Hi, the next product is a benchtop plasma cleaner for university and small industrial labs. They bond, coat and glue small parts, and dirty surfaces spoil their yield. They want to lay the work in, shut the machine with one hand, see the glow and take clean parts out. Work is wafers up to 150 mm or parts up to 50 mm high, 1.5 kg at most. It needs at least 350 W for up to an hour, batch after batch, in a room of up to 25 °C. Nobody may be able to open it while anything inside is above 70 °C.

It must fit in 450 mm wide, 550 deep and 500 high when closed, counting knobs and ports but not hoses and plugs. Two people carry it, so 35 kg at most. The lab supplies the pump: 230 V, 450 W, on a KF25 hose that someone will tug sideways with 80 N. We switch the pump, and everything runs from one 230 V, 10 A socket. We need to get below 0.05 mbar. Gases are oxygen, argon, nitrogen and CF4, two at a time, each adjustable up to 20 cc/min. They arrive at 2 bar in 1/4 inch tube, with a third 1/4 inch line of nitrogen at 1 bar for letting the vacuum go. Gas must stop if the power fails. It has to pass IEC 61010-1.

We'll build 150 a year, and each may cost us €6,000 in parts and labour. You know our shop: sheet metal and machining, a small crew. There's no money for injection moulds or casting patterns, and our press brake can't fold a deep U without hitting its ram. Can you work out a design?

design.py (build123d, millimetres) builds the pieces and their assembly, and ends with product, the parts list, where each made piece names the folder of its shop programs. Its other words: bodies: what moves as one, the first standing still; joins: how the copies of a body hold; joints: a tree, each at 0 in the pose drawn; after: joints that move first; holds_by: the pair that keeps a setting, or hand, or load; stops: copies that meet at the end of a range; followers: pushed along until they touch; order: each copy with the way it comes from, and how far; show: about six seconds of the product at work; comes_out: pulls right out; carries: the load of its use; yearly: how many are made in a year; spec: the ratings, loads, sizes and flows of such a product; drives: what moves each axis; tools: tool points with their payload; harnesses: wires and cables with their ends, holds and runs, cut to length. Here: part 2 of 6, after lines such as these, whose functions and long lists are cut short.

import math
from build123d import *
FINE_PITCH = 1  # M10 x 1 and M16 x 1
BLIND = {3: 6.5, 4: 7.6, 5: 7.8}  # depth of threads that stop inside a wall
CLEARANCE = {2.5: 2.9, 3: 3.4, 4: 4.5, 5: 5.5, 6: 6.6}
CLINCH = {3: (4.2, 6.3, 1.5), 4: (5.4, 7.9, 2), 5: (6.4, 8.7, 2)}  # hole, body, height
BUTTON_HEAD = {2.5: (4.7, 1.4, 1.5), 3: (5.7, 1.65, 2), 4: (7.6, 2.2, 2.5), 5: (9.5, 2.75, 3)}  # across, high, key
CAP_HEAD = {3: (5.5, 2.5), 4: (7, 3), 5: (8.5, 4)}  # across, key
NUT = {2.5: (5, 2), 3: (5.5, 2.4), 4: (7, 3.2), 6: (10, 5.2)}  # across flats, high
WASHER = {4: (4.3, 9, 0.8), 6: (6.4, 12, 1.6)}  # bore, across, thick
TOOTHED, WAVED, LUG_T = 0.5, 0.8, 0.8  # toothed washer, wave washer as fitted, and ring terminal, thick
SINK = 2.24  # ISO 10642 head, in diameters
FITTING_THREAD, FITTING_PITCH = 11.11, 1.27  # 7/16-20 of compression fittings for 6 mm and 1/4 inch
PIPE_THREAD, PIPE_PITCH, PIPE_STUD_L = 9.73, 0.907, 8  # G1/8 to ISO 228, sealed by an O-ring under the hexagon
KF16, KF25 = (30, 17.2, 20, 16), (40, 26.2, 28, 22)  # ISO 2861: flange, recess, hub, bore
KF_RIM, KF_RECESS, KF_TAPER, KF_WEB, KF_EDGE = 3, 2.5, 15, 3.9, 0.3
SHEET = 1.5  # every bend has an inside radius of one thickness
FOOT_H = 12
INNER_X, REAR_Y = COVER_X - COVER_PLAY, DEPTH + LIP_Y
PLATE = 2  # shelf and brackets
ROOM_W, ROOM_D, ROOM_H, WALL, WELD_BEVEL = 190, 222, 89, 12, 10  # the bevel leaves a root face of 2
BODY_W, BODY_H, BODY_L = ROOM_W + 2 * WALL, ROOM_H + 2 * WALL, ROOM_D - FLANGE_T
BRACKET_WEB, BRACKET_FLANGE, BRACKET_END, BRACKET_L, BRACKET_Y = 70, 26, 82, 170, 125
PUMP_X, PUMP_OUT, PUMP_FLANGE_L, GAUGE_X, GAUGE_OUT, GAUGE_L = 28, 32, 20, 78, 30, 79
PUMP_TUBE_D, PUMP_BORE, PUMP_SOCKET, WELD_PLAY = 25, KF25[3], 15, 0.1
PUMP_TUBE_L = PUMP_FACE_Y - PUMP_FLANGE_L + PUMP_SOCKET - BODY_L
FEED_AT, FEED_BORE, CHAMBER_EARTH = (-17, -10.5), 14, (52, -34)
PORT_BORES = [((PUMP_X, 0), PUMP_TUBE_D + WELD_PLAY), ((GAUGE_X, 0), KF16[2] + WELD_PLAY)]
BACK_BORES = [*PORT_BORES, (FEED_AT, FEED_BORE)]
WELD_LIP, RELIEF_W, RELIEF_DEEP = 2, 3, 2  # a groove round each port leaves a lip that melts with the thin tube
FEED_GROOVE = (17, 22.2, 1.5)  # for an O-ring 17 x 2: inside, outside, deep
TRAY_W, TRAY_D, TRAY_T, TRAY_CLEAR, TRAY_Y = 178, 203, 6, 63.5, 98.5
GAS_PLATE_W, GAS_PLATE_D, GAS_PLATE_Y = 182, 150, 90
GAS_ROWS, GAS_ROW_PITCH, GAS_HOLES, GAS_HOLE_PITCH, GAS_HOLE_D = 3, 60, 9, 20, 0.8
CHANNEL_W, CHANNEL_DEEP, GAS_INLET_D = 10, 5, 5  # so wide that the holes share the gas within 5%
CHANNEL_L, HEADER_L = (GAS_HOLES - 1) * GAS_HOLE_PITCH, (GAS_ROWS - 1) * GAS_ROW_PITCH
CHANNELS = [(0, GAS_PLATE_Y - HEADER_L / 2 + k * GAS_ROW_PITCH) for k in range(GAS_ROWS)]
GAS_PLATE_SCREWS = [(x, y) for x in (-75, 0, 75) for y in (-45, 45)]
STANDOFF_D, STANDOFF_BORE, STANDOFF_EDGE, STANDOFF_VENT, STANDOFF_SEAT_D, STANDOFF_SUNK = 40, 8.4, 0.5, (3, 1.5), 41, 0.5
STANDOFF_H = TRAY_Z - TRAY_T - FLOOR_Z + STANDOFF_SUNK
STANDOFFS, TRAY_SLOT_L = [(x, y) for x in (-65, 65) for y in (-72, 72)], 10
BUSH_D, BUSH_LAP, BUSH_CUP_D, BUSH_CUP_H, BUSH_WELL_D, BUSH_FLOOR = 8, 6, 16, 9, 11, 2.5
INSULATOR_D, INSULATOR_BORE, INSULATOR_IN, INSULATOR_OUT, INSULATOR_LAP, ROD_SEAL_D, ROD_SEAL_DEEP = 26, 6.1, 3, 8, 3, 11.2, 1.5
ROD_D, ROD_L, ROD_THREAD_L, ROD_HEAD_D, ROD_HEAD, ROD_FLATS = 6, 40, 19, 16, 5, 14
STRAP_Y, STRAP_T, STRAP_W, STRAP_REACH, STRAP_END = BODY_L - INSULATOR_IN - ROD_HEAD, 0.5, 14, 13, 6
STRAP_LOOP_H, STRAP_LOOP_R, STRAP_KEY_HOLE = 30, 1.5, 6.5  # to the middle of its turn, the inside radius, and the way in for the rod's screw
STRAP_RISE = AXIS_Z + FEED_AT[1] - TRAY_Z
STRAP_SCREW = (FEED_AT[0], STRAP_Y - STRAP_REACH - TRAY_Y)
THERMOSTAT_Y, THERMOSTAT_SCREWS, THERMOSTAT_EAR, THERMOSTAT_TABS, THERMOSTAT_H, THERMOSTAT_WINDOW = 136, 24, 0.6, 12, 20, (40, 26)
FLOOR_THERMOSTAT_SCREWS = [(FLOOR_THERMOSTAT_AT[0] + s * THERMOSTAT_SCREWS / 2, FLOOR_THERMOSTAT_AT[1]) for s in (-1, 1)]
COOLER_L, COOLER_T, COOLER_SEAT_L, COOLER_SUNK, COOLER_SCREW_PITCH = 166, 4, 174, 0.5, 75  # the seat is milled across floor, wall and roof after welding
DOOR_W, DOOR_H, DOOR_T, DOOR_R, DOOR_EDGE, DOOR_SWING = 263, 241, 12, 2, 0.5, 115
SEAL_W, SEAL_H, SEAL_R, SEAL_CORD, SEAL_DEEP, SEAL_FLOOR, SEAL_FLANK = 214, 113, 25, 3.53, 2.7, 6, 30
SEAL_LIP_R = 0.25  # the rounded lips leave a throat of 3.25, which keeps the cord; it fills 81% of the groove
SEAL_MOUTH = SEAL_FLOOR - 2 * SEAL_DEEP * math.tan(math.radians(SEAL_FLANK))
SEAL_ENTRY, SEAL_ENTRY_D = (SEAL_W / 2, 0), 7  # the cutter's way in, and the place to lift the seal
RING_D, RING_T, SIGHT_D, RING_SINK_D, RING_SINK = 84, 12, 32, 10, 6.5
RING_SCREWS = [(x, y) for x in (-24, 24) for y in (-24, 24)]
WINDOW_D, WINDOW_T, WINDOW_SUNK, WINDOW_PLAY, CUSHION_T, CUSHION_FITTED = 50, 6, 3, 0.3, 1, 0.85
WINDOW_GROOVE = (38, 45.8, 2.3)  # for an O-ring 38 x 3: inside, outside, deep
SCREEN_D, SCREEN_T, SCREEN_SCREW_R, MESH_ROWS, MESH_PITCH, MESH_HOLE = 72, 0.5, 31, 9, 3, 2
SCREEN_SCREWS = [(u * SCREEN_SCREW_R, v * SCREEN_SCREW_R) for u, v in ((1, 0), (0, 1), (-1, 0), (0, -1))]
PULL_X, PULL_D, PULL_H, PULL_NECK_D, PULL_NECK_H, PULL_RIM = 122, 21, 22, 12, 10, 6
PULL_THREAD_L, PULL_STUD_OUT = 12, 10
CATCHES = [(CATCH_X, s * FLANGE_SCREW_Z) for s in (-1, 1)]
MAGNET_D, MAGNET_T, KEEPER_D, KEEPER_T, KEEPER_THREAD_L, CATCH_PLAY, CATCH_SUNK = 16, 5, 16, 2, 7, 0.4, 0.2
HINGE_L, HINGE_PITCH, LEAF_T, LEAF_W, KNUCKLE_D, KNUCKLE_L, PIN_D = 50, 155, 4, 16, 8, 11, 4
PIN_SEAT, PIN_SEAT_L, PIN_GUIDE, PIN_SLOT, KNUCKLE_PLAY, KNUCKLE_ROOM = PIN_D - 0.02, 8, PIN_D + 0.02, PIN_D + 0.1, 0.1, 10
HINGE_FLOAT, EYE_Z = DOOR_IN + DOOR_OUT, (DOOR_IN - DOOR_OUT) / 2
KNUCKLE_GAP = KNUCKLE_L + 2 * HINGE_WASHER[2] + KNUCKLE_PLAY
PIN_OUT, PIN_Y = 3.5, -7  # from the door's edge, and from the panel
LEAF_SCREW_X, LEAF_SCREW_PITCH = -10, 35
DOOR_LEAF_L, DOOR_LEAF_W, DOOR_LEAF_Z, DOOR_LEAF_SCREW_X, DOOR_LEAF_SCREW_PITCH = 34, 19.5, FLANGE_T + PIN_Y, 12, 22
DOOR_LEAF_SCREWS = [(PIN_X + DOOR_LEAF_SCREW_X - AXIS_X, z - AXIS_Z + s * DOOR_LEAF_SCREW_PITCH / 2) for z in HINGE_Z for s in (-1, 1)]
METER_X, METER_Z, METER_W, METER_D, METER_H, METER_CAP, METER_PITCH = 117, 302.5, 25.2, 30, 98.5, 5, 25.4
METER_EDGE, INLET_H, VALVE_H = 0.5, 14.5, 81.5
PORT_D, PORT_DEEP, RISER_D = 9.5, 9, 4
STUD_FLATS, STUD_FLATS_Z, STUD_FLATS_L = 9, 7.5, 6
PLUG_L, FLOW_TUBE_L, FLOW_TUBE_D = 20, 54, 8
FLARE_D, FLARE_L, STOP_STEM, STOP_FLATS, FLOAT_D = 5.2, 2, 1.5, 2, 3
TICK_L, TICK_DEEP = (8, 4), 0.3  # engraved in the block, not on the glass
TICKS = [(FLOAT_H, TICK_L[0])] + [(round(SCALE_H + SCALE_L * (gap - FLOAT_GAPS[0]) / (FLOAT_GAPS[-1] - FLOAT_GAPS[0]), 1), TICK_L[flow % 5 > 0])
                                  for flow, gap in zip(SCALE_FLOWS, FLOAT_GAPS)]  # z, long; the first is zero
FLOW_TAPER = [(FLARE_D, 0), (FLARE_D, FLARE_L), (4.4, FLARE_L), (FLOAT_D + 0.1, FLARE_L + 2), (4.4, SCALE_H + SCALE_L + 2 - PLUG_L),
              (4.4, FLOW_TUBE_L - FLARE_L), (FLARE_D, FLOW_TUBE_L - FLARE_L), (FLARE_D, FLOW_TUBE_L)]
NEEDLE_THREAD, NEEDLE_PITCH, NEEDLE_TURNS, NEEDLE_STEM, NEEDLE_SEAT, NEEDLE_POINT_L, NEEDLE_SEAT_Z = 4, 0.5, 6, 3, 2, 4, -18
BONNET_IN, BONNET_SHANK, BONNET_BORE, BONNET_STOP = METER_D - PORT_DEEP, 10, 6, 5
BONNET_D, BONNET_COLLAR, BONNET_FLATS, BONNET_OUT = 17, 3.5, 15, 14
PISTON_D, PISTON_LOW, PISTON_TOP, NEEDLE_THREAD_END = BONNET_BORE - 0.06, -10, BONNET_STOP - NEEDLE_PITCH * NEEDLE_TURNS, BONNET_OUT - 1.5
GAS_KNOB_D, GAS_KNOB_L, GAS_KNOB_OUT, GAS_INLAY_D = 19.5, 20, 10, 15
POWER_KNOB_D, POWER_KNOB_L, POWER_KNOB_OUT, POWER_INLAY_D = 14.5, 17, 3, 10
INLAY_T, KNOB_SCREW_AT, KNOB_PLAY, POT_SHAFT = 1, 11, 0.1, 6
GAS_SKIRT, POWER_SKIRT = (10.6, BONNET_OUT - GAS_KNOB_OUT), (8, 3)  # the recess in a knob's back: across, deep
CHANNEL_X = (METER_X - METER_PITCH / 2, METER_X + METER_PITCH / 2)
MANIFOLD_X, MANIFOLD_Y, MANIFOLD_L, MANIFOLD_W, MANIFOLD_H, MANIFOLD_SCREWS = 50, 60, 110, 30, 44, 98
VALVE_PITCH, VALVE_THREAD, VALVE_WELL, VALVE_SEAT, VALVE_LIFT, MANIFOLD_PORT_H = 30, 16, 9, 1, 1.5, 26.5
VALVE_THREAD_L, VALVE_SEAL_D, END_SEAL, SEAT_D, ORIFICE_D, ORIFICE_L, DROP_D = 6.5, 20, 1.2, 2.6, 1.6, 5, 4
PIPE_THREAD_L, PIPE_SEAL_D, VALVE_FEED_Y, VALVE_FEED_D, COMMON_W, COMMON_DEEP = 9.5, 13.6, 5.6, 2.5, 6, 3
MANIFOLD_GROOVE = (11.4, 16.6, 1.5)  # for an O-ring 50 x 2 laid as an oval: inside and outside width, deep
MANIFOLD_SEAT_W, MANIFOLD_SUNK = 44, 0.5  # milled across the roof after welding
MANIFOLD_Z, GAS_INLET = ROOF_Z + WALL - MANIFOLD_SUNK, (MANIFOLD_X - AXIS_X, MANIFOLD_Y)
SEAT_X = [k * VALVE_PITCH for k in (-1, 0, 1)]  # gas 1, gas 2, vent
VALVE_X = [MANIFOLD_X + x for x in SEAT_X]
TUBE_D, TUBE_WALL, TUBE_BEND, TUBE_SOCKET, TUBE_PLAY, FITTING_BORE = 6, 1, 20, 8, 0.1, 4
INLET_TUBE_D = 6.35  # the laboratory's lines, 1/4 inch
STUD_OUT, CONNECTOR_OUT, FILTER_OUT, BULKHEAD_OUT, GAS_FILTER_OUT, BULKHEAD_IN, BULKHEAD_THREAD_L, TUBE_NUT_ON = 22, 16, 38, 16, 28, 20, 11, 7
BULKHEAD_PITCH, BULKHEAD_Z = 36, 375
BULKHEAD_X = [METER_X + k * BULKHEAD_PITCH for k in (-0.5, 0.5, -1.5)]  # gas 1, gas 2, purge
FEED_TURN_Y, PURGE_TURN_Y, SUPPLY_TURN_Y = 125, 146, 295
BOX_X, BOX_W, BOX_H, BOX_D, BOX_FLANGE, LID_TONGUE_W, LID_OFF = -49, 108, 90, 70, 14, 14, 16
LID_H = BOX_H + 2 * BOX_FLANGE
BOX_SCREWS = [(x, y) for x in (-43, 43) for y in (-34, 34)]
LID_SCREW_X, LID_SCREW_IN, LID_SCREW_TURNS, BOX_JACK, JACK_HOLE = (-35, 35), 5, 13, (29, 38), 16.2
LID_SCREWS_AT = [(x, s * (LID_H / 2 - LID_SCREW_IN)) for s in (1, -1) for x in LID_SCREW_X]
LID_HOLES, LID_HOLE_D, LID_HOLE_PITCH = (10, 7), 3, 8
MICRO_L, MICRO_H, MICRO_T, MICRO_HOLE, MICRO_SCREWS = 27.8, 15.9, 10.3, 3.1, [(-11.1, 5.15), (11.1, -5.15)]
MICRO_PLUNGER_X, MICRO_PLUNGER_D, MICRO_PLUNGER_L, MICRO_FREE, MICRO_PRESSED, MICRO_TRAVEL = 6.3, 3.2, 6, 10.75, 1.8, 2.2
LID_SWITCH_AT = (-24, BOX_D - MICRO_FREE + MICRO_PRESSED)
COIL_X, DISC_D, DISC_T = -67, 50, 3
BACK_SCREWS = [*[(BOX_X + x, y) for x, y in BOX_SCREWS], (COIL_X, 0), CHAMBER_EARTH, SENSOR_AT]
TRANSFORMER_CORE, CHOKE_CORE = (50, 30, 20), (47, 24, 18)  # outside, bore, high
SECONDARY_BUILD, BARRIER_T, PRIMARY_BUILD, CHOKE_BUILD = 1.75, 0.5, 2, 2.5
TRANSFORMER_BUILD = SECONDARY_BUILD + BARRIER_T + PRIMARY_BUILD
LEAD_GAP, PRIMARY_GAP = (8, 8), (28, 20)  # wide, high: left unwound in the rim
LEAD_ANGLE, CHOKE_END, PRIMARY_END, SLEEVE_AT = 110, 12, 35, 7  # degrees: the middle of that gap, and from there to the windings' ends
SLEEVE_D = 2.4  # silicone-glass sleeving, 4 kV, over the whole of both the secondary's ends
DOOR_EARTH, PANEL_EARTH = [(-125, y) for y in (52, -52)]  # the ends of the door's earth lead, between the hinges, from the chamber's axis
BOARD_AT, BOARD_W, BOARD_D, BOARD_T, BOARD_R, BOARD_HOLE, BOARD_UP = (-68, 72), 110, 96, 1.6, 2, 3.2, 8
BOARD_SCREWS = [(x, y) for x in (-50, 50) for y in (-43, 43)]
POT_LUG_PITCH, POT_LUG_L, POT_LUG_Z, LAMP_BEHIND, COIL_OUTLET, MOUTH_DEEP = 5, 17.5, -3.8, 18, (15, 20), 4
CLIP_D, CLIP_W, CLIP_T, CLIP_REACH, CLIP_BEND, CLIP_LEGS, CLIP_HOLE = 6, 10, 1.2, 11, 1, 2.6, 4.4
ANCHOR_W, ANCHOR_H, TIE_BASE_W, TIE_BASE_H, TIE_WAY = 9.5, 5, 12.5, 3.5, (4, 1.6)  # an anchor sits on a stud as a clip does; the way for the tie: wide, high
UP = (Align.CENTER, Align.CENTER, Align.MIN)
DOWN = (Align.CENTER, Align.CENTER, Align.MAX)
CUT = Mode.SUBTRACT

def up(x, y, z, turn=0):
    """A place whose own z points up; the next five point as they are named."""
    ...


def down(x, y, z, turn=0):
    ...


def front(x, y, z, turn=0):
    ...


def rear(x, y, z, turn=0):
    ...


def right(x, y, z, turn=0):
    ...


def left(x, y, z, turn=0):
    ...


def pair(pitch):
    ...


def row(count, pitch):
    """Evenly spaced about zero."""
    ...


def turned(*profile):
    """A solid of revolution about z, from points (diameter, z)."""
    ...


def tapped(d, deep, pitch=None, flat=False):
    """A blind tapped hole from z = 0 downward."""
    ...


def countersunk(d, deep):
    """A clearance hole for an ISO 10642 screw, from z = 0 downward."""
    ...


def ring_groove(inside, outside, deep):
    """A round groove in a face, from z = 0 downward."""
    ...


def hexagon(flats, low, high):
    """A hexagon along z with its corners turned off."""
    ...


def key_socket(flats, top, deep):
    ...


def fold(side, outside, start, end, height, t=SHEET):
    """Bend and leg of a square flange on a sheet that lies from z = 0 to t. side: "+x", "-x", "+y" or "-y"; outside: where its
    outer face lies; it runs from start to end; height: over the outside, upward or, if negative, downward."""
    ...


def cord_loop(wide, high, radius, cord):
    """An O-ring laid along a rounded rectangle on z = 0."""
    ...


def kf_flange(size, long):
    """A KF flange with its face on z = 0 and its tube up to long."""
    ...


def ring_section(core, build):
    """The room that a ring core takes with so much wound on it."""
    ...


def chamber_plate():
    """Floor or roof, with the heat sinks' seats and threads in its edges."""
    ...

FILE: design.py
def make_chamber_roof():
    """Channels in its underside spread the gas from the manifold over the gas plate."""
    with BuildPart() as roof:
        add(chamber_plate())
        with BuildSketch():
            with Locations(*CHANNELS):
                SlotCenterToCenter(CHANNEL_L, CHANNEL_W)
            with Locations((GAS_INLET[0], GAS_PLATE_Y)):
                SlotCenterToCenter(HEADER_L, CHANNEL_W, rotation=90)
        extrude(amount=CHANNEL_DEEP, mode=CUT)
        with Locations((0, MANIFOLD_Y, WALL)):
            Box(BODY_W, MANIFOLD_SEAT_W, MANIFOLD_SUNK, align=DOWN, mode=CUT)
        with Locations((*GAS_INLET, WALL - MANIFOLD_SUNK)):
            Hole(GAS_INLET_D / 2)
            with GridLocations(MANIFOLD_SCREWS, 0, 2, 1):
                add(tapped(4, BLIND[4]), mode=CUT)
        with Locations(*[(x, THERMOSTAT_Y, WALL) for x in pair(THERMOSTAT_SCREWS)]):
            add(tapped(3, BLIND[3]), mode=CUT)
        with Locations(*[down(x, GAS_PLATE_Y + y, 0) for x, y in GAS_PLATE_SCREWS]):
            add(tapped(4, BLIND[4]), mode=CUT)
    return roof.part


def make_chamber_wall():
    """Its inner face lies on z = 0; the long edges are bevelled for the welds."""
    with BuildPart() as wall:
        Box(ROOM_H, BODY_L, WALL, align=UP)
        chamfer(wall.edges().filter_by(Axis.Y).group_by(Axis.Z)[-1], WELD_BEVEL)
        with Locations((0, BRACKET_Y - BODY_L / 2, WALL)):  # the heat sink's seat
            Box(ROOM_H, COOLER_SEAT_L, COOLER_SUNK, align=DOWN, mode=CUT)
    return wall.part


def make_chamber_back():
    """Its outer face lies on z = 0; the rim is bevelled for the weld."""
    with BuildPart() as back:
        Box(BODY_W, BODY_H, WALL, align=UP)
        chamfer(back.edges().group_by(Axis.Z)[-1], WELD_BEVEL)
        for at, d in BACK_BORES:
            with Locations(at):
                Hole(d / 2)
        for at, d in PORT_BORES:
            with Locations((*at, WALL)):
                add(ring_groove(d + 2 * WELD_LIP, d + 2 * (WELD_LIP + RELIEF_W), RELIEF_DEEP), mode=CUT)
        with Locations((*FEED_AT, WALL)):
            add(ring_groove(*FEED_GROOVE), mode=CUT)
        for d, places in ((3, FLOOR_THERMOSTAT_SCREWS), (4, BACK_SCREWS)):
            with Locations(*[down(x, y, 0) for x, y in places]):
                add(tapped(d, BLIND[d]), mode=CUT)
    return back.part


def make_pump_tube():
    with BuildPart() as tube:
        Cylinder(PUMP_TUBE_D / 2, PUMP_TUBE_L, align=UP)
        Hole(PUMP_BORE / 2)
    return tube.part


def make_pump_flange():
    with BuildPart() as flange:
        add(kf_flange(KF25, PUMP_FLANGE_L))  # KF25, for the pump's hose
        rim, recess, hub, bore = KF25
        handled = [(rim, 0), (rim, KF_RIM), (recess, 0), (bore, KF_RECESS), (hub, PUMP_FLANGE_L)]  # diameter and z of the edges that a hand meets
        chamfer([edge for edge in flange.edges().filter_by(GeomType.CIRCLE) if (round(2 * edge.radius, 1), round(edge.arc_center.Z, 1)) in handled], KF_EDGE)
        with Locations((0, 0, PUMP_FLANGE_L)):  # the tube stops in this socket, and is welded from inside
            Cylinder((PUMP_TUBE_D + WELD_PLAY) / 2, PUMP_SOCKET, align=DOWN, mode=CUT)
    return flange.part


def make_gauge_stub():
    with BuildPart() as stub:
        add(kf_flange(KF16, GAUGE_OUT + WALL))  # KF16, for the Pirani gauge
    return stub.part


def make_gas_plate():
    """The earthed electrode; gas falls through it onto the work."""
    with BuildPart() as plate:
        with BuildSketch():
            RectangleRounded(GAS_PLATE_W, GAS_PLATE_D, 5)
            with GridLocations(GAS_HOLE_PITCH, GAS_ROW_PITCH, GAS_HOLES, GAS_ROWS):
                Circle(GAS_HOLE_D / 2, mode=CUT)
            with Locations(*GAS_PLATE_SCREWS):
                Circle(CLEARANCE[4] / 2, mode=CUT)
        extrude(amount=SHEET)
    return plate.part


def make_tray():
    """The powered electrode, which carries the work. Its slots point to its middle: hot, it slides 0.15 on its posts, under the disc springs."""
    with BuildPart() as tray:
        with BuildSketch():
            RectangleRounded(TRAY_W, TRAY_D, 6)
            with Locations(STRAP_SCREW):
                Circle(1.5, mode=CUT)  # M3
            with Locations(*[up(x, y, 0, math.degrees(math.atan2(y, x))) for x, y in STANDOFFS]):
                SlotOverall(TRAY_SLOT_L, STANDOFF_BORE, mode=CUT)
        extrude(amount=TRAY_T)
    return tray.part


def make_tray_standoff():
    """A ring with ground ends, loaded only in compression; the groove in its foot lets the air out of its bore."""
    with BuildPart() as post:
        Cylinder(STANDOFF_D / 2, STANDOFF_H, align=UP)
        Hole(STANDOFF_BORE / 2)
        chamfer(post.edges().filter_by(GeomType.CIRCLE), STANDOFF_EDGE)
        Box(STANDOFF_D, *STANDOFF_VENT, align=UP, mode=CUT)
    return post.part


def make_tray_bush():
    """It keeps the earthed screw from the tray, which its cup presses at z = 0; its shank laps into the post."""
    end = -TRAY_T - BUSH_LAP
    with BuildPart() as bush:
        add(turned((CLEARANCE[4], end), (BUSH_D, end), (BUSH_D, 0), (BUSH_CUP_D, 0), (BUSH_CUP_D, BUSH_CUP_H), (BUSH_WELL_D, BUSH_CUP_H),
                   (BUSH_WELL_D, BUSH_FLOOR), (CLEARANCE[4], BUSH_FLOOR)))
        ends = bush.faces().filter_by(Plane.XY).sort_by(Axis.Z)
        chamfer([face.outer_wire().edge() for face in (ends[0], ends[-1])], STANDOFF_EDGE)
    return bush.part


def make_tray_strap():
    """A hairpin of thin strip from the tray (z = 0) to the rod's head (y = 0): it takes up the tray's growth of 0.16 with less than 3 N and 20 MPa."""
    t, r = STRAP_T, STRAP_LOOP_R
    with BuildPart() as strap:
        with BuildSketch(Plane.YZ):
            with Locations((-t - r, STRAP_LOOP_H)):
                Circle(r + t)
                Circle(r, mode=CUT)
                Rectangle(2 * (r + t), r + t, align=(Align.CENTER, Align.MIN), mode=Mode.INTERSECT)
            with Locations((0, STRAP_LOOP_H)):
                Rectangle(t, STRAP_LOOP_H - STRAP_RISE + STRAP_END, align=Align.MAX)
            with Locations((-STRAP_REACH - STRAP_END, 0)):
                Rectangle(STRAP_REACH + STRAP_END - 2 * r - 3 * t, t, align=Align.MIN)
        extrude(amount=STRAP_W / 2, both=True)
        add(fold("+y", -t - 2 * r, *pair(STRAP_W), STRAP_LOOP_H, t))
        with Locations(up(0, -STRAP_REACH, 0), front(0, 0, STRAP_RISE)):
            Cylinder(CLEARANCE[3] / 2, t, align=UP, mode=CUT)
        with Locations(front(0, -t - 2 * r, STRAP_RISE)):
            Cylinder(STRAP_KEY_HOLE / 2, t, align=UP, mode=CUT)
    return strap.part


def make_feed_rod():
    """Its head bears on z = 0 and seals on an O-ring; the tail is threaded M6."""
    with BuildPart() as rod:
        add(turned((0, ROD_HEAD), (ROD_HEAD_D - 1, ROD_HEAD), (ROD_HEAD_D, ROD_HEAD - 0.5), (ROD_HEAD_D, 0),
                   (ROD_D, 0), (ROD_D, 0.8 - ROD_L), (ROD_D - 1.6, -ROD_L), (0, -ROD_L)))
        with Locations((0, 0, ROD_HEAD)):
            add(tapped(3, BLIND[3]), mode=CUT)
        with GridLocations(0, ROD_FLATS + 4, 1, 2):  # spanner flats
            Box(ROD_HEAD_D, 4, ROD_HEAD, align=UP, mode=CUT)
    return rod.part


def make_feed_bush():
    """The inner insulator: its collar seals on the wall at z = 0, and its recess holds an O-ring 6 x 2."""
    spigot, long = FEED_BORE - 0.1, WALL + INSULATOR_LAP
    with BuildPart() as bush:
        add(turned((INSULATOR_BORE, -long), (spigot - 1, -long), (spigot, 0.5 - long), (spigot, 0), (INSULATOR_D, 0), (INSULATOR_D, INSULATOR_IN),
                   (ROD_SEAL_D, INSULATOR_IN), (ROD_SEAL_D, INSULATOR_IN - ROD_SEAL_DEEP), (INSULATOR_BORE, INSULATOR_IN - ROD_SEAL_DEEP)))
    return bush.part


def make_feed_cap():
    """The outer insulator, which laps over the bush."""
    with BuildPart() as cap:
        add(turned((FEED_BORE, 0), (INSULATOR_D, 0), (INSULATOR_D, INSULATOR_OUT - 1), (INSULATOR_D - 2, INSULATOR_OUT),
                   (INSULATOR_BORE, INSULATOR_OUT), (INSULATOR_BORE, INSULATOR_LAP + 0.5), (FEED_BORE, INSULATOR_LAP + 0.5)))
    return cap.part


# ================================================================ matching box
def make_matching_box():
    """Its floor lies on the chamber's back; x runs the other way than the product's. Two walls are flanged outward for the lid's screws."""
    ends, flat = pair(BOX_W - 4 * SHEET), BOX_FLANGE - SHEET
    with BuildPart() as box:
        Box(BOX_W - 4 * SHEET, BOX_H - 4 * SHEET, SHEET, align=UP)
        add(fold("+y", BOX_H / 2, *ends, BOX_D / 2))
        with Locations((0, BOX_H / 2, BOX_D - SHEET)):
            add(fold("-y", -SHEET, *ends, -BOX_D / 2))
            with Locations((0, SHEET + flat / 2)):
                Box(BOX_W - 4 * SHEET, flat, SHEET, align=UP)
        mirror(about=Plane.XZ)
        for side, x in (("-x", -BOX_W / 2), ("+x", BOX_W / 2)):
            add(fold(side, x, *pair(BOX_H - 4 * SHEET), BOX_D))
        with Locations(left(-BOX_W / 2, *LID_SWITCH_AT, -90)):
            with Locations(*MICRO_SCREWS):
                Cylinder(CLEARANCE[3] / 2, SHEET, align=DOWN, mode=CUT)
        with Locations(*BOX_SCREWS, (BOX_X - COIL_X, 0)):
            Cylinder(CLEARANCE[4] / 2, SHEET, align=UP, mode=CUT)
        with Locations((BOX_X - FEED_AT[0], FEED_AT[1])):
            Cylinder(INSULATOR_D / 2 + 1, SHEET, align=UP, mode=CUT)
        with Locations(left(BOX_W / 2, *BOX_JACK)):
            Cylinder(JACK_HOLE / 2, SHEET, align=UP, mode=CUT)
        with Locations(*[(x, y, BOX_D) for x, y in LID_SCREWS_AT]):
            Cylinder(CLINCH[3][0] / 2, SHEET, align=DOWN, mode=CUT)
    return box.part

def make_matching_lid():
    with BuildPart() as lid:
        with BuildSketch():
            RectangleRounded(BOX_W, LID_H, 3)
            with Locations((-BOX_W / 2, LID_SWITCH_AT[0] - MICRO_PLUNGER_X)):  # the tongue that presses the switch
                RectangleRounded(2 * MICRO_T, LID_TONGUE_W, 3)
            with GridLocations(LID_HOLE_PITCH, LID_HOLE_PITCH, *LID_HOLES):  # air holes, too small for a finger
                Circle(LID_HOLE_D / 2, mode=CUT)
            with Locations(*LID_SCREWS_AT):
                Circle(CLEARANCE[3] / 2, mode=CUT)
        extrude(amount=SHEET)
    return lid.part


def ring_winding(core, under, build, gap=LEAD_GAP):
    """The room that a winding fills, over what lies under it; its ends leave by a gap in its rim."""
    with BuildPart() as winding:
        add(ring_section(core, under + build))
        add(ring_section(core, under), mode=CUT)
        with PolarLocations(core[0] / 2, 1, LEAD_ANGLE):
            Box(12, *gap, mode=CUT)
    return winding.part


def make_secondary_winding():
    return ring_winding(TRANSFORMER_CORE, 0, SECONDARY_BUILD)  # 80 turns, 565 V


def make_winding_barrier():
    """Five half-lapped layers of 0.05 polyester tape, shut all round the secondary but for its two sleeves, which stand 9 from the primary.
    It bears 800 V peak in a run and 1600 V before the plasma strikes; the air beside it would begin to discharge at about 1700 V."""
    with BuildPart() as barrier:
        add(ring_section(TRANSFORMER_CORE, SECONDARY_BUILD + BARRIER_T))
        add(ring_section(TRANSFORMER_CORE, SECONDARY_BUILD), mode=CUT)
        with Locations(*[Rot(Z=LEAD_ANGLE + s * SLEEVE_AT) * right(TRANSFORMER_CORE[0] / 2, 0, 0) for s in (-1, 1)]):
            Cylinder(SLEEVE_D / 2, TRANSFORMER_BUILD, align=UP, mode=CUT)
    return barrier.part


def make_primary_winding():
    return ring_winding(TRANSFORMER_CORE, SECONDARY_BUILD + BARRIER_T, PRIMARY_BUILD, PRIMARY_GAP)  # 20 turns, 141 V


def make_choke_winding():
    return ring_winding(CHOKE_CORE, 0, CHOKE_BUILD)  # 140 turns, 0.5 mH, in series with the tray


def coil_spacer(core, build):
    """It centres a wound ring, and takes the screw's force off the wire."""
    with BuildPart() as spacer:
        Cylinder(core[1] / 2 - build - 0.25, core[2] + 2 * build)
        Hole(CLEARANCE[4] / 2)
    return spacer.part


def make_transformer_spacer():
    return coil_spacer(TRANSFORMER_CORE, TRANSFORMER_BUILD)


def make_choke_spacer():
    return coil_spacer(CHOKE_CORE, CHOKE_BUILD)


def make_coil_disc():
    with BuildPart() as disc:
        Cylinder(DISC_D / 2, DISC_T, align=UP)
        Hole(CLEARANCE[4] / 2)
    return disc.part


# ================================================================ door
def make_door():
    """Its sealing face lies on z = 0."""
    seat = DOOR_T - WINDOW_SUNK
    with BuildPart() as door:
        with BuildSketch():
            RectangleRounded(DOOR_W, DOOR_H, DOOR_R)
        extrude(amount=DOOR_T)
        chamfer(door.edges().group_by(Axis.Z)[-1], DOOR_EDGE)
        with BuildSketch(mode=Mode.PRIVATE) as loop:
            RectangleRounded(SEAL_W, SEAL_H, SEAL_R)
        with BuildSketch(Plane.YZ) as groove:  # dovetail groove for an AS568-264 O-ring, with both lips rounded
            with Locations((SEAL_H / 2, 0)):
                Polygon((-SEAL_MOUTH / 2, 0), (SEAL_MOUTH / 2, 0), (SEAL_FLOOR / 2, SEAL_DEEP), (-SEAL_FLOOR / 2, SEAL_DEEP), align=None)
                Rectangle(SEAL_FLOOR, 1, align=(Align.CENTER, Align.MAX))
            fillet(groove.vertices().sort_by_distance((SEAL_H / 2, 0, 0))[:2], SEAL_LIP_R)
        sweep(path=loop.wire(), mode=CUT)
        with Locations(SEAL_ENTRY):
            Cylinder(SEAL_ENTRY_D / 2, SEAL_DEEP, align=UP, mode=CUT)
        Hole(SIGHT_D / 2)
        with Locations((0, 0, seat)):
            Cylinder(WINDOW_D / 2 + WINDOW_PLAY, WINDOW_SUNK, align=UP, mode=CUT)
            add(ring_groove(*WINDOW_GROOVE), mode=CUT)
        with Locations(*[(x, y, DOOR_T) for x, y in RING_SCREWS], (PULL_X, 0, DOOR_T)):
            add(tapped(5, BLIND[5]), mode=CUT)
        for d, places in ((3, SCREEN_SCREWS), (4, [*DOOR_LEAF_SCREWS, DOOR_EARTH])):
            with Locations(*[down(x, y, 0) for x, y in places]):
                add(tapped(d, BLIND[d]), mode=CUT)
        with Locations(*[down(x, y, KEEPER_T + CATCH_SUNK) for x, y in CATCHES]):  # for the magnets' keepers
            Cylinder((KEEPER_D + CATCH_PLAY) / 2, KEEPER_T + CATCH_SUNK, align=UP, mode=CUT)
            add(tapped(3, KEEPER_THREAD_L), mode=CUT)
    return door.part


def make_viewport_ring():
    with BuildPart() as ring:
        Cylinder(RING_D / 2, RING_T, align=UP)
        Hole(SIGHT_D / 2)
        chamfer(ring.edges().group_by(Axis.Z)[-1], 0.8)
        Cylinder(WINDOW_D / 2 + WINDOW_PLAY, WINDOW_T - WINDOW_SUNK + CUSHION_FITTED, align=UP, mode=CUT)
        with Locations(*[(x, y, RING_T) for x, y in RING_SCREWS]):
            CounterBoreHole(CLEARANCE[5] / 2, RING_SINK_D / 2, RING_SINK)
    return ring.part


def make_window():
    with BuildPart() as window:
        Cylinder(WINDOW_D / 2, WINDOW_T, align=UP)
    return window.part


def make_window_cushion():
    with BuildPart() as cushion:  # keeps the ring off the glass
        Cylinder(WINDOW_D / 2, CUSHION_T, align=UP)
        Hole(SIGHT_D / 2 + 2)
    return cushion.part


def make_window_screen():
    """Earthed and perforated: it keeps the field in and the plasma off the glass."""
    mesh = row(MESH_ROWS, MESH_PITCH)
    with BuildPart() as screen:
        with BuildSketch():
            Circle(SCREEN_D / 2)
            with Locations(*SCREEN_SCREWS):
                Circle(CLEARANCE[3] / 2, mode=CUT)
            with Locations(*[(x, y) for x in mesh for y in mesh if math.hypot(x, y) < (SIGHT_D - MESH_HOLE) / 2]):
                Circle(MESH_HOLE / 2, mode=CUT)
        extrude(amount=SCREEN_T)
    return screen.part


def make_door_knob():
    with BuildPart() as knob:
        add(turned((0, 0), (PULL_NECK_D, 0), (PULL_NECK_D, PULL_NECK_H), (PULL_D, PULL_H - PULL_RIM), (PULL_D, PULL_H), (0, PULL_H)))
        fillet(knob.edges().filter_by(GeomType.CIRCLE).filter_by_position(Axis.Z, 1, PULL_H), 3)
        with Locations(down(0, 0, 0)):
            add(tapped(5, PULL_THREAD_L), mode=CUT)
    return knob.part


def make_fixed_leaf():
    """The pin lies along y through the origin; the door leaf's knuckle and two washers lie between its knuckles."""
    with BuildPart() as leaf:
        with BuildSketch(Plane.XZ):
            with Locations((-LEAF_W, PIN_Y)):
                Rectangle(LEAF_W, LEAF_T, align=Align.MIN)
            Rectangle(KNUCKLE_D, -PIN_Y, align=(Align.CENTER, Align.MAX))
            Circle(KNUCKLE_D / 2)
            Circle(PIN_SEAT / 2, mode=CUT)
        extrude(amount=HINGE_L / 2, both=True)
        with Locations(rear(0, PIN_SEAT_L - HINGE_L / 2, 0)):  # the pin slips in as far as its seat, and is pressed home with 2 kN
            Cylinder(PIN_GUIDE / 2, HINGE_L, align=UP, mode=CUT)
        with Locations((0, KNUCKLE_PLAY / 2, 0)):
            Box(KNUCKLE_ROOM, KNUCKLE_GAP, -2 * PIN_Y, mode=CUT)
        with Locations((LEAF_SCREW_X, 0, PIN_Y + LEAF_T)):
            add(countersunk(4, LEAF_T), mode=CUT)
            with GridLocations(0, LEAF_SCREW_PITCH, 1, 2):
                add(countersunk(3, LEAF_T), mode=CUT)
    return leaf.part


def make_door_leaf():
    """The pin lies along y through the origin, and runs dry in a slot that lets the door lie flat on its seal."""
    with BuildPart() as leaf:
        with Locations((KNUCKLE_ROOM / 2, 0, DOOR_LEAF_Z)):
            Box(DOOR_LEAF_W - KNUCKLE_ROOM / 2, DOOR_LEAF_L, LEAF_T, align=(Align.MIN, Align.CENTER, Align.MAX))
        with BuildSketch(Plane.XZ):
            with Locations((0, DOOR_LEAF_Z)):
                Rectangle(KNUCKLE_ROOM / 2 + 1, LEAF_T, align=(Align.MIN, Align.MAX))
            with Locations((0, EYE_Z)):
                SlotCenterToCenter(HINGE_FLOAT, KNUCKLE_D, rotation=90)
                SlotCenterToCenter(HINGE_FLOAT, PIN_SLOT, rotation=90, mode=CUT)
        extrude(amount=KNUCKLE_L / 2, both=True)
        with Locations(down(DOOR_LEAF_SCREW_X, 0, DOOR_LEAF_Z - LEAF_T)):
            with GridLocations(0, DOOR_LEAF_SCREW_PITCH, 1, 2):
                add(countersunk(4, LEAF_T), mode=CUT)
    return leaf.part


# ================================================================ power knob
def knob(d, long, inlay, shaft, skirt, skirt_deep):
    """A slightly tapered knob with a recess for its inlay."""
    return turned((skirt, 0), (d, 0), (d - 1, long - 0.6), (d - 2.2, long), (inlay + 0.1, long), (inlay + 0.1, long - INLAY_T),
                  (shaft, long - INLAY_T), (shaft, skirt_deep), (skirt, skirt_deep))


def make_power_knob():
    with BuildPart() as body:
        add(knob(POWER_KNOB_D, POWER_KNOB_L, POWER_INLAY_D, POT_SHAFT + KNOB_PLAY, *POWER_SKIRT))
        with Locations(front(0, 0, KNOB_SCREW_AT)):
            Cylinder(1.5, POWER_KNOB_D, align=UP, mode=CUT)  # M3
    return body.part


def make_power_inlay():
    with BuildPart() as inlay:
        Cylinder(POWER_INLAY_D / 2, INLAY_T, align=UP)
    return inlay.part


# ================================================================ manifold and tubes
def make_manifold():
    """Three valve seats on the chamber's roof. Gas stands over each seat, and falls through it into a common slot."""
    floor, cone = MANIFOLD_H - VALVE_WELL, 0.3 * (DROP_D - ORIFICE_D)
    groove_in, groove_out, groove_deep = MANIFOLD_GROOVE
    with BuildPart() as manifold:
        Box(MANIFOLD_L, MANIFOLD_W, MANIFOLD_H, align=UP)
        with GridLocations(MANIFOLD_SCREWS, 0, 2, 1):
            Hole(CLEARANCE[4] / 2)
        with BuildSketch():
            SlotCenterToCenter(2 * VALVE_PITCH, COMMON_W)
        extrude(amount=COMMON_DEEP, mode=CUT)
        with BuildSketch():
            SlotCenterToCenter(2 * VALVE_PITCH, groove_out)
            SlotCenterToCenter(2 * VALVE_PITCH, groove_in, mode=CUT)
        extrude(amount=groove_deep, mode=CUT)
        for x in SEAT_X:
            with Locations((x, 0, MANIFOLD_H)):
                Cylinder((VALVE_THREAD - FINE_PITCH) / 2, VALVE_WELL, align=DOWN, mode=CUT)
                Cylinder(VALVE_THREAD / 2, VALVE_THREAD_L, align=DOWN, mode=CUT)  # M16 x 1
                Cylinder(VALVE_SEAL_D / 2, END_SEAL, align=DOWN, mode=CUT)  # for an O-ring 16 x 1.5
            with Locations((x, 0, floor)):
                Cone(SEAT_D / 2 + VALVE_SEAT, SEAT_D / 2, VALVE_SEAT, align=UP)
                add(turned((0, VALVE_SEAT), (ORIFICE_D, VALVE_SEAT), (ORIFICE_D, cone - ORIFICE_L), (DROP_D, -ORIFICE_L), (DROP_D, -floor), (0, -floor)), mode=CUT)
            with Locations(rear(x, MANIFOLD_W / 2, MANIFOLD_PORT_H)):
                add(tapped(PIPE_THREAD, PIPE_THREAD_L, PIPE_PITCH, flat=True), mode=CUT)
                Cylinder(PIPE_SEAL_D / 2, END_SEAL, align=DOWN, mode=CUT)  # for an O-ring 10 x 1.5
            with Locations((x, VALVE_FEED_Y, floor)):
                Cylinder(VALVE_FEED_D / 2, floor - MANIFOLD_PORT_H, align=DOWN, mode=CUT)
    return manifold.part


def bent_tube(run):
    """A tube that leaves the origin along y, crosses over along z at the run's turn, and ends along y again."""
    start, turn, end = run
    across = math.hypot(end[0] - start[0], end[2] - start[2])
    with BuildPart() as tube:
        with BuildLine() as path:
            FilletPolyline((0, 0, 0), (0, turn - start[1], 0), (0, turn - start[1], across), (0, end[1] - start[1], across), radius=TUBE_BEND)
        with BuildSketch(Plane.XZ):
            Circle(TUBE_D / 2)
            Circle(TUBE_D / 2 - TUBE_WALL, mode=CUT)
        sweep(path=path.wire())
    return tube.part


def tube_place(run):
    start, _, end = run
    return Location(start, (0, math.degrees(math.atan2(end[0] - start[0], end[2] - start[2])), 0))


PORT_Y, PORT_Z, BULKHEAD_TUBE_Y = MANIFOLD_Y + MANIFOLD_W / 2, MANIFOLD_Z + MANIFOLD_PORT_H, REAR_Y - BULKHEAD_IN + TUBE_SOCKET
SUPPLY_RUNS = [((CHANNEL_X[k], STUD_OUT - TUBE_SOCKET, METER_Z + INLET_H), SUPPLY_TURN_Y, (BULKHEAD_X[k], BULKHEAD_TUBE_Y, BULKHEAD_Z)) for k in (0, 1)]
FEED_RUNS = [((CHANNEL_X[k], STUD_OUT - TUBE_SOCKET, METER_Z + VALVE_H), FEED_TURN_Y, (VALVE_X[k], PORT_Y + CONNECTOR_OUT - TUBE_SOCKET, PORT_Z)) for k in (0, 1)]
PURGE_RUN = ((VALVE_X[2], PORT_Y + FILTER_OUT - TUBE_SOCKET, PORT_Z), PURGE_TURN_Y, (BULKHEAD_X[2], BULKHEAD_TUBE_Y, BULKHEAD_Z))


def make_supply_tube():
    return bent_tube(SUPPLY_RUNS[0])


def make_first_feed_tube():
    return bent_tube(FEED_RUNS[0])


def make_second_feed_tube():
    return bent_tube(FEED_RUNS[1])


def make_purge_tube():
    return bent_tube(PURGE_RUN)


def make_interface_board():
    """Between controller and plant: fuse, coil diodes, the vacuum interlock, and the power knob's 10 V."""
    with BuildPart() as board:
        with BuildSketch():
            RectangleRounded(BOARD_W, BOARD_D, BOARD_R)
            with Locations(*BOARD_SCREWS):
                Circle(BOARD_HOLE / 2, mode=CUT)
        extrude(amount=BOARD_T)
    return board.part


# ================================================================ bought: screws, nuts, seals
def shank(d, long):
    return [(0, -long), (0.77 * d, -long), (d, 0.12 * d - long)]


def make_button_screw(d, long):
    across, high, key = BUTTON_HEAD[d]
    with BuildPart() as screw:
        with BuildSketch(Plane.XZ):
            with BuildLine():
                Polyline((0.4 * d, high), (0, high), *[(x / 2, z) for x, z in shank(d, long)], (d / 2, 0), (across / 2, 0), (across / 2, 0.15 * high))
                RadiusArc((across / 2, 0.15 * high), (0.4 * d, high), -0.55 * across)
            make_face()
        revolve(axis=Axis.Z)
        add(key_socket(key, high, 0.6 * high), mode=CUT)
    return screw.part


def make_cap_screw(d, long):
    across, key = CAP_HEAD[d]
    with BuildPart() as screw:
        add(turned(*shank(d, long), (d, 0), (across, 0), (across, 0.9 * d), (0.9 * across, d), (0, d)))
        add(key_socket(key, d, 0.55 * d), mode=CUT)
    return screw.part


def make_hex_screw(d, long):
    with BuildPart() as screw:
        add(turned(*shank(d, long), (d, 0), (0, 0)))
        add(hexagon(NUT[d][0], 0, 0.7 * d))
    return screw.part


def make_sunk_screw(d, long):
    with BuildPart() as screw:
        add(turned(*shank(d, long), (d, (1 - SINK) * d / 2), (SINK * d, 0), (0, 0)))
        add(key_socket(BUTTON_HEAD[d][2], 0, 0.44 * d), mode=CUT)
    return screw.part


def make_set_screw(d, long):
    with BuildPart() as screw:
        add(turned(*shank(d, long), (d, 0), (0, 0)))
        add(key_socket(d / 2, 0, d / 2), mode=CUT)
    return screw.part


def make_stud(d, long):
    return turned(*shank(d, long), *[(x, -long - z) for x, z in reversed(shank(d, long))])


def vented(screw):
    """Screws in the vacuum are drilled through, so that no air stays trapped under them."""
    with BuildPart() as drilled:
        add(screw)
        Hole(0.5)
    return drilled.part


def make_nut(d, flats=None, high=None):
    with BuildPart() as nut:
        add(hexagon(flats or NUT[d][0], 0, high or NUT[d][1]))
        Hole(d / 2)
    return nut.part


def make_washer(bore, across, thick):
    return turned((bore, 0), (across, 0), (across, thick), (bore, thick))


def make_toothed_washer():
    with BuildPart() as washer:
        Cylinder(4, TOOTHED, align=UP)
        Hole(WASHER[4][0] / 2)
        with PolarLocations(4, 8):
            Box(1.8, 1, TOOTHED, align=UP, mode=CUT)
    return washer.part


def make_clinch_nut(d):
    hole, body, high = CLINCH[d]
    return turned((d, -0.9), (hole, -0.9), (hole, 0), (body, 0), (body, high), (d, high))


def make_clinch_stud(long):
    return turned((0, 0), (4, 0), (4, long - 0.5), (3.1, long), (0, long))


def make_disc_spring(bore, across, thick, free):
    """At its free height; it keeps a joint tight, and its ceramic from cracking, as the metal warms and cools."""
    return turned((across, 0), (across, thick), (bore, free), (bore, free - thick))


def make_catch_disc(d, thick):
    """The pot magnet or its steel keeper; its face lies on z = 0."""
    with BuildPart() as disc:
        Cylinder(d / 2, thick, align=DOWN)
        add(countersunk(3, thick), mode=CUT)
    return disc.part


def make_cable_clip(bore, reach):
    """The leads lie along y, and the legs toward +x."""
    loop, bend, end = (bore + CLIP_T) / 2, CLIP_BEND + CLIP_T / 2, reach + CLIP_W / 2  # to the middle of the band
    middle, upper = loop + CLIP_T / 2, CLIP_LEGS - CLIP_T / 2
    fall = math.degrees(math.asin((middle - upper - bend) / (loop + bend)))
    knee = (loop + bend) * math.cos(math.radians(fall))
    with BuildPart() as clip:
        with BuildLine(Plane.XZ) as path:
            Line((end, CLIP_T / 2), (0, CLIP_T / 2))
            CenterArc((0, middle), loop, -90, -270 - fall)
            CenterArc((knee, upper + bend), bend, 180 - fall, 90 + fall)
            Line((knee, upper), (end, upper))
        with BuildSketch(Plane((end, 0, CLIP_T / 2), x_dir=(0, 1, 0), z_dir=(-1, 0, 0))):
            Rectangle(CLIP_W, CLIP_T)
        sweep(path=path.line)
        with Locations((reach, 0)):
            Hole(CLIP_HOLE / 2)
        fillet(clip.edges().filter_by(Axis.Z).group_by(Axis.X)[-1], 0.4 * CLIP_W)
    return clip.part


def make_tie_anchor():
    """The leads lie along y over its block, and its ear toward +x."""
    with BuildPart() as anchor:
        with BuildSketch():
            with Locations((CLIP_REACH / 2, 0)):
                SlotCenterToCenter(CLIP_REACH, ANCHOR_W)
            with Locations((CLIP_REACH, 0)):
                Circle(CLIP_HOLE / 2, mode=CUT)
        extrude(amount=CLIP_LEGS)
        Box(ANCHOR_W, ANCHOR_W, ANCHOR_H, align=UP)
        with Locations((0, 0, CLIP_LEGS)):
            Box(ANCHOR_W, *TIE_WAY, align=UP, mode=CUT)
    return anchor.part


def make_tie_base():
    """The leads lie along y over its saddle."""
    with BuildPart() as base:
        with BuildSketch():
            RectangleRounded(TIE_BASE_W, TIE_BASE_W, 1)
        extrude(amount=1)
        Box(5, 7, TIE_BASE_H, align=UP)
        with Locations((0, 0, 1)):
            Box(5, *TIE_WAY, align=UP, mode=CUT)
    return base.part


def make_clinch_standoff(thread, d, length):
    return turned((thread, 0), (d, 0), (d, length), (thread, length))


def make_hinge_pin():
    return turned((0, 0), (PIN_D - 0.8, 0), (PIN_D, 0.4), (PIN_D, HINGE_L - 0.4), (PIN_D - 0.8, HINGE_L), (0, HINGE_L))


def make_o_ring(bore, cord):
    with BuildPart() as ring:
        Torus((bore + cord) / 2, cord / 2)
    return ring.part


def make_door_seal():
    return cord_loop(SEAL_W, SEAL_H, SEAL_R, SEAL_CORD)


def make_manifold_seal():
    return cord_loop(2 * VALVE_PITCH + 14, 14, 6.9, 2)


def make_grommet():
    return turned((15, 2), (24, 2), (25, 1), (25, 0), (20, 0), (20, -PLATE), (25, -PLATE), (25, -PLATE - 1), (24, -PLATE - 2), (15, -PLATE - 2))


def make_foot():
    return turned((5.3, 0), (25, 0), (21.3, 1 - FOOT_H), (19.5, -FOOT_H), (11, -FOOT_H), (11, -3.4), (12.6, -3.4), (12.6, -2.4), (5.3, -2.4))


def make_foot_washer():
    return turned((5.3, -3.4), (12.6, -3.4), (12.6, -2.4), (5.3, -2.4))


# ================================================================ bought: rotameter
def make_meter_block():
    """Its back lies on y = 0. Gas comes in low, rises through the tube, and leaves by the valve's seat at the top."""
    middle, tick = -METER_D / 2, TICK_DEEP * math.sqrt(2)
    with BuildPart() as block:
        Box(METER_W, METER_D, METER_H, align=(Align.CENTER, Align.MAX, Align.MIN))
        chamfer(block.edges().filter_by(Axis.Z).group_by(Axis.Y)[0], METER_EDGE)
        with Locations((0, middle, 0)):
            Cylinder(FLOW_TUBE_D / 2, PLUG_L + FLOW_TUBE_L, align=UP, mode=CUT)
            Cylinder(RISER_D / 2, VALVE_H, align=UP, mode=CUT)
        with Locations(rear(0, 0, INLET_H), rear(0, 0, VALVE_H)):
            Cylinder(PORT_D / 2, PORT_DEEP, align=DOWN, mode=CUT)
            Cylinder(FITTING_BORE / 2, -middle, align=DOWN, mode=CUT)
        with Locations(front(0, -METER_D, VALVE_H)):
            Cylinder(BONNET_SHANK / 2, BONNET_IN, align=DOWN, mode=CUT)
        for z, long in TICKS:
            with Locations(Location((-TICK_L[0] / 2, -METER_D, z), (45, 0, 0))):
                Box(long, tick, tick, align=(Align.MIN, Align.CENTER, Align.CENTER), mode=CUT)
    return block.part


def make_meter_cap():
    with BuildPart() as cap:
        Box(METER_W, METER_D, METER_CAP, align=UP)
        fillet(cap.edges().filter_by(Axis.Z), METER_EDGE)
    return cap.part


def make_meter_plug():
    """It shuts the bore's foot, carries the tube, and leads the gas up into it."""
    with BuildPart() as plug:
        Cylinder(FLOW_TUBE_D / 2, PLUG_L, align=UP)
        with Locations((0, 0, INLET_H - RISER_D)):
            Cylinder(RISER_D / 2, PLUG_L, align=UP, mode=CUT)
        with Locations(rear(0, 0, INLET_H)):
            Cylinder(RISER_D / 2 - 0.5, FLOW_TUBE_D, align=UP, mode=CUT)
    return plug.part


def make_flow_tube():
    return turned(*FLOW_TAPER, (FLOW_TUBE_D, FLOW_TUBE_L), (FLOW_TUBE_D, 0))


def make_float():
    with BuildPart() as ball:
        Sphere(FLOAT_D / 2)
    return ball.part


def make_float_stop():
    """A stem that keeps the float off the tube's mouth; the gas passes beside its flats."""
    tip = FLARE_L + STOP_STEM
    with BuildPart() as stop:
        add(turned((0, 0), (FLARE_D, 0), (FLARE_D, FLARE_L), (STOP_STEM, FLARE_L), (STOP_STEM, tip), (0, tip)))
        Box(FLOW_TUBE_D, STOP_FLATS, tip, align=UP, mode=Mode.INTERSECT)
    return stop.part


def tube_end(face, way=1, tube=TUBE_D):
    """Profile of a compression socket, from its thread's end inward: ferrule cone, socket, bore."""
    socket, floor = tube + TUBE_PLAY, face - TUBE_SOCKET * way
    return [(FITTING_THREAD, face - 0.8 * way), (9.5, face), (8, face), (socket, face - 2.2 * way), (socket, floor), (FITTING_BORE, floor)]


def make_meter_stud():
    """It holds the meter to the panel and takes the tube."""
    with BuildPart() as stud:
        add(turned((FITTING_BORE, -PORT_DEEP), (PORT_D, -PORT_DEEP), (PORT_D, 0), (FITTING_THREAD, 0), *tube_end(STUD_OUT)))
        with Locations((0, 0, STUD_FLATS_Z)):  # a spanner on these flats keeps the tube nut's torque off the acrylic
            with GridLocations(0, STUD_FLATS + 4, 1, 2):
                Box(FITTING_THREAD, 4, STUD_FLATS_L, align=UP, mode=CUT)
    return stud.part


def make_valve_bonnet():
    """The valve's cartridge, with z = 0 at the block's face: gas enters from below, and leaves by the seat in its nose."""
    with BuildPart() as bonnet:
        add(turned((NEEDLE_SEAT, -BONNET_IN), (BONNET_SHANK, -BONNET_IN), (BONNET_SHANK, 0), (BONNET_D, 0), (BONNET_D, BONNET_COLLAR - 0.5), (BONNET_D - 1, BONNET_COLLAR),
                   (BONNET_SHANK, BONNET_COLLAR), (BONNET_SHANK, BONNET_OUT - 0.5), (BONNET_SHANK - 1, BONNET_OUT), (NEEDLE_THREAD, BONNET_OUT), (NEEDLE_THREAD, BONNET_STOP),
                   (BONNET_BORE, BONNET_STOP), (BONNET_BORE, NEEDLE_SEAT_Z), (NEEDLE_SEAT, NEEDLE_SEAT_Z)))
        with Locations(front(0, 0, -METER_D / 2)):
            Cylinder(RISER_D / 2, BONNET_SHANK, align=UP, mode=CUT)
        with GridLocations(0, BONNET_FLATS + 4, 1, 2):  # spanner flats
            Box(BONNET_D, 4, BONNET_COLLAR, align=UP, mode=CUT)
    return bonnet.part


def make_valve_needle():
    """Shut, the knob stops on the bonnet; after the last turn the piston stops in it, with the point still in the seat."""
    tip, end = NEEDLE_SEAT_Z - NEEDLE_POINT_L, GAS_KNOB_OUT + GAS_KNOB_L - INLAY_T
    return turned((0, tip), (0.4, tip), (NEEDLE_SEAT, NEEDLE_SEAT_Z), (NEEDLE_STEM, NEEDLE_SEAT_Z + 2.5), (NEEDLE_STEM, PISTON_LOW), (PISTON_D, PISTON_LOW),
                  (PISTON_D, PISTON_TOP), (NEEDLE_THREAD, PISTON_TOP), (NEEDLE_THREAD, NEEDLE_THREAD_END), (NEEDLE_STEM, NEEDLE_THREAD_END + 0.5), (NEEDLE_STEM, end), (0, end))


def make_gas_knob():
    return knob(GAS_KNOB_D, GAS_KNOB_L, GAS_INLAY_D, NEEDLE_STEM, *GAS_SKIRT)


def make_gas_inlay():
    with BuildPart() as inlay:
        Cylinder(GAS_INLAY_D / 2, INLAY_T, align=UP)
    return inlay.part


# ================================================================ bought: gas and vacuum parts
def make_tube_nut(tube):
    """With its ferrules; z = 0 lies on the fitting's end."""
    with BuildPart() as nut:
        add(hexagon(14.3, -TUBE_NUT_ON, 4))
        Cylinder(6, 5.7, align=UP)
        Cylinder(FITTING_THREAD / 2, TUBE_NUT_ON, align=DOWN, mode=CUT)
        add(turned((0, -2.2), (tube + TUBE_PLAY, -2.2), (8, 0), (0, 0)))
        Hole(tube / 2)
    return nut.part


def port_fitting(out):
    with BuildPart() as fitting:
        add(hexagon(17, 0, out - 10))
        Hole(4)
        add(turned((4, -PIPE_STUD_L), (PIPE_THREAD - 1, -PIPE_STUD_L), (PIPE_THREAD, 0.5 - PIPE_STUD_L), (PIPE_THREAD, 0), (FITTING_THREAD, 0), *tube_end(out)))
    return fitting.part


def make_connector():
    return port_fitting(CONNECTOR_OUT)


def make_vent_filter():
    return port_fitting(FILTER_OUT)


def bulkhead_fitting(out):
    with BuildPart() as fitting:
        add(hexagon(16, 0, out - BULKHEAD_THREAD_L))
        Hole(4)
        add(turned(*tube_end(-BULKHEAD_IN, -1)[::-1], *tube_end(out, 1, INLET_TUBE_D)))
    return fitting.part


def make_bulkhead_union():
    return bulkhead_fitting(BULKHEAD_OUT)


def make_gas_filter():
    return bulkhead_fitting(GAS_FILTER_OUT)

def make_solenoid_tube():
    stop = 26 + VALVE_SEAT - VALVE_WELL + VALVE_LIFT
    with BuildPart() as tube:
        add(turned((0, -5.5), (VALVE_THREAD - 1, -5.5), (VALVE_THREAD, -5), (VALVE_THREAD, 0), (10, 0), (10, 39), (0, 39)))
        add(hexagon(22, 0, 5))
        add(hexagon(14, 33, 37))
        with Locations((0, 0, stop)):
            Cylinder(4.05, 30, align=DOWN, mode=CUT)
    return tube.part


def make_solenoid_coil():
    with BuildPart() as coil:
        add(turned((10, 5), (24, 5), (25, 5.5), (25, 32), (23, 33), (10, 33)))
        with Locations(rear(0, *COIL_OUTLET)):  # the leads' outlet
            Cylinder(3, 4, align=DOWN)
    return coil.part


def make_solenoid_plunger():
    return turned((0, 0), (7, 0), (8, 0.5), (8, 26), (0, 26))


def make_gauge_port():
    with BuildPart() as port:
        add(kf_flange(KF16, 28))
        with Locations((0, 0, 26)):
            Cylinder(KF16[2] / 2, 2, align=UP)
    return port.part
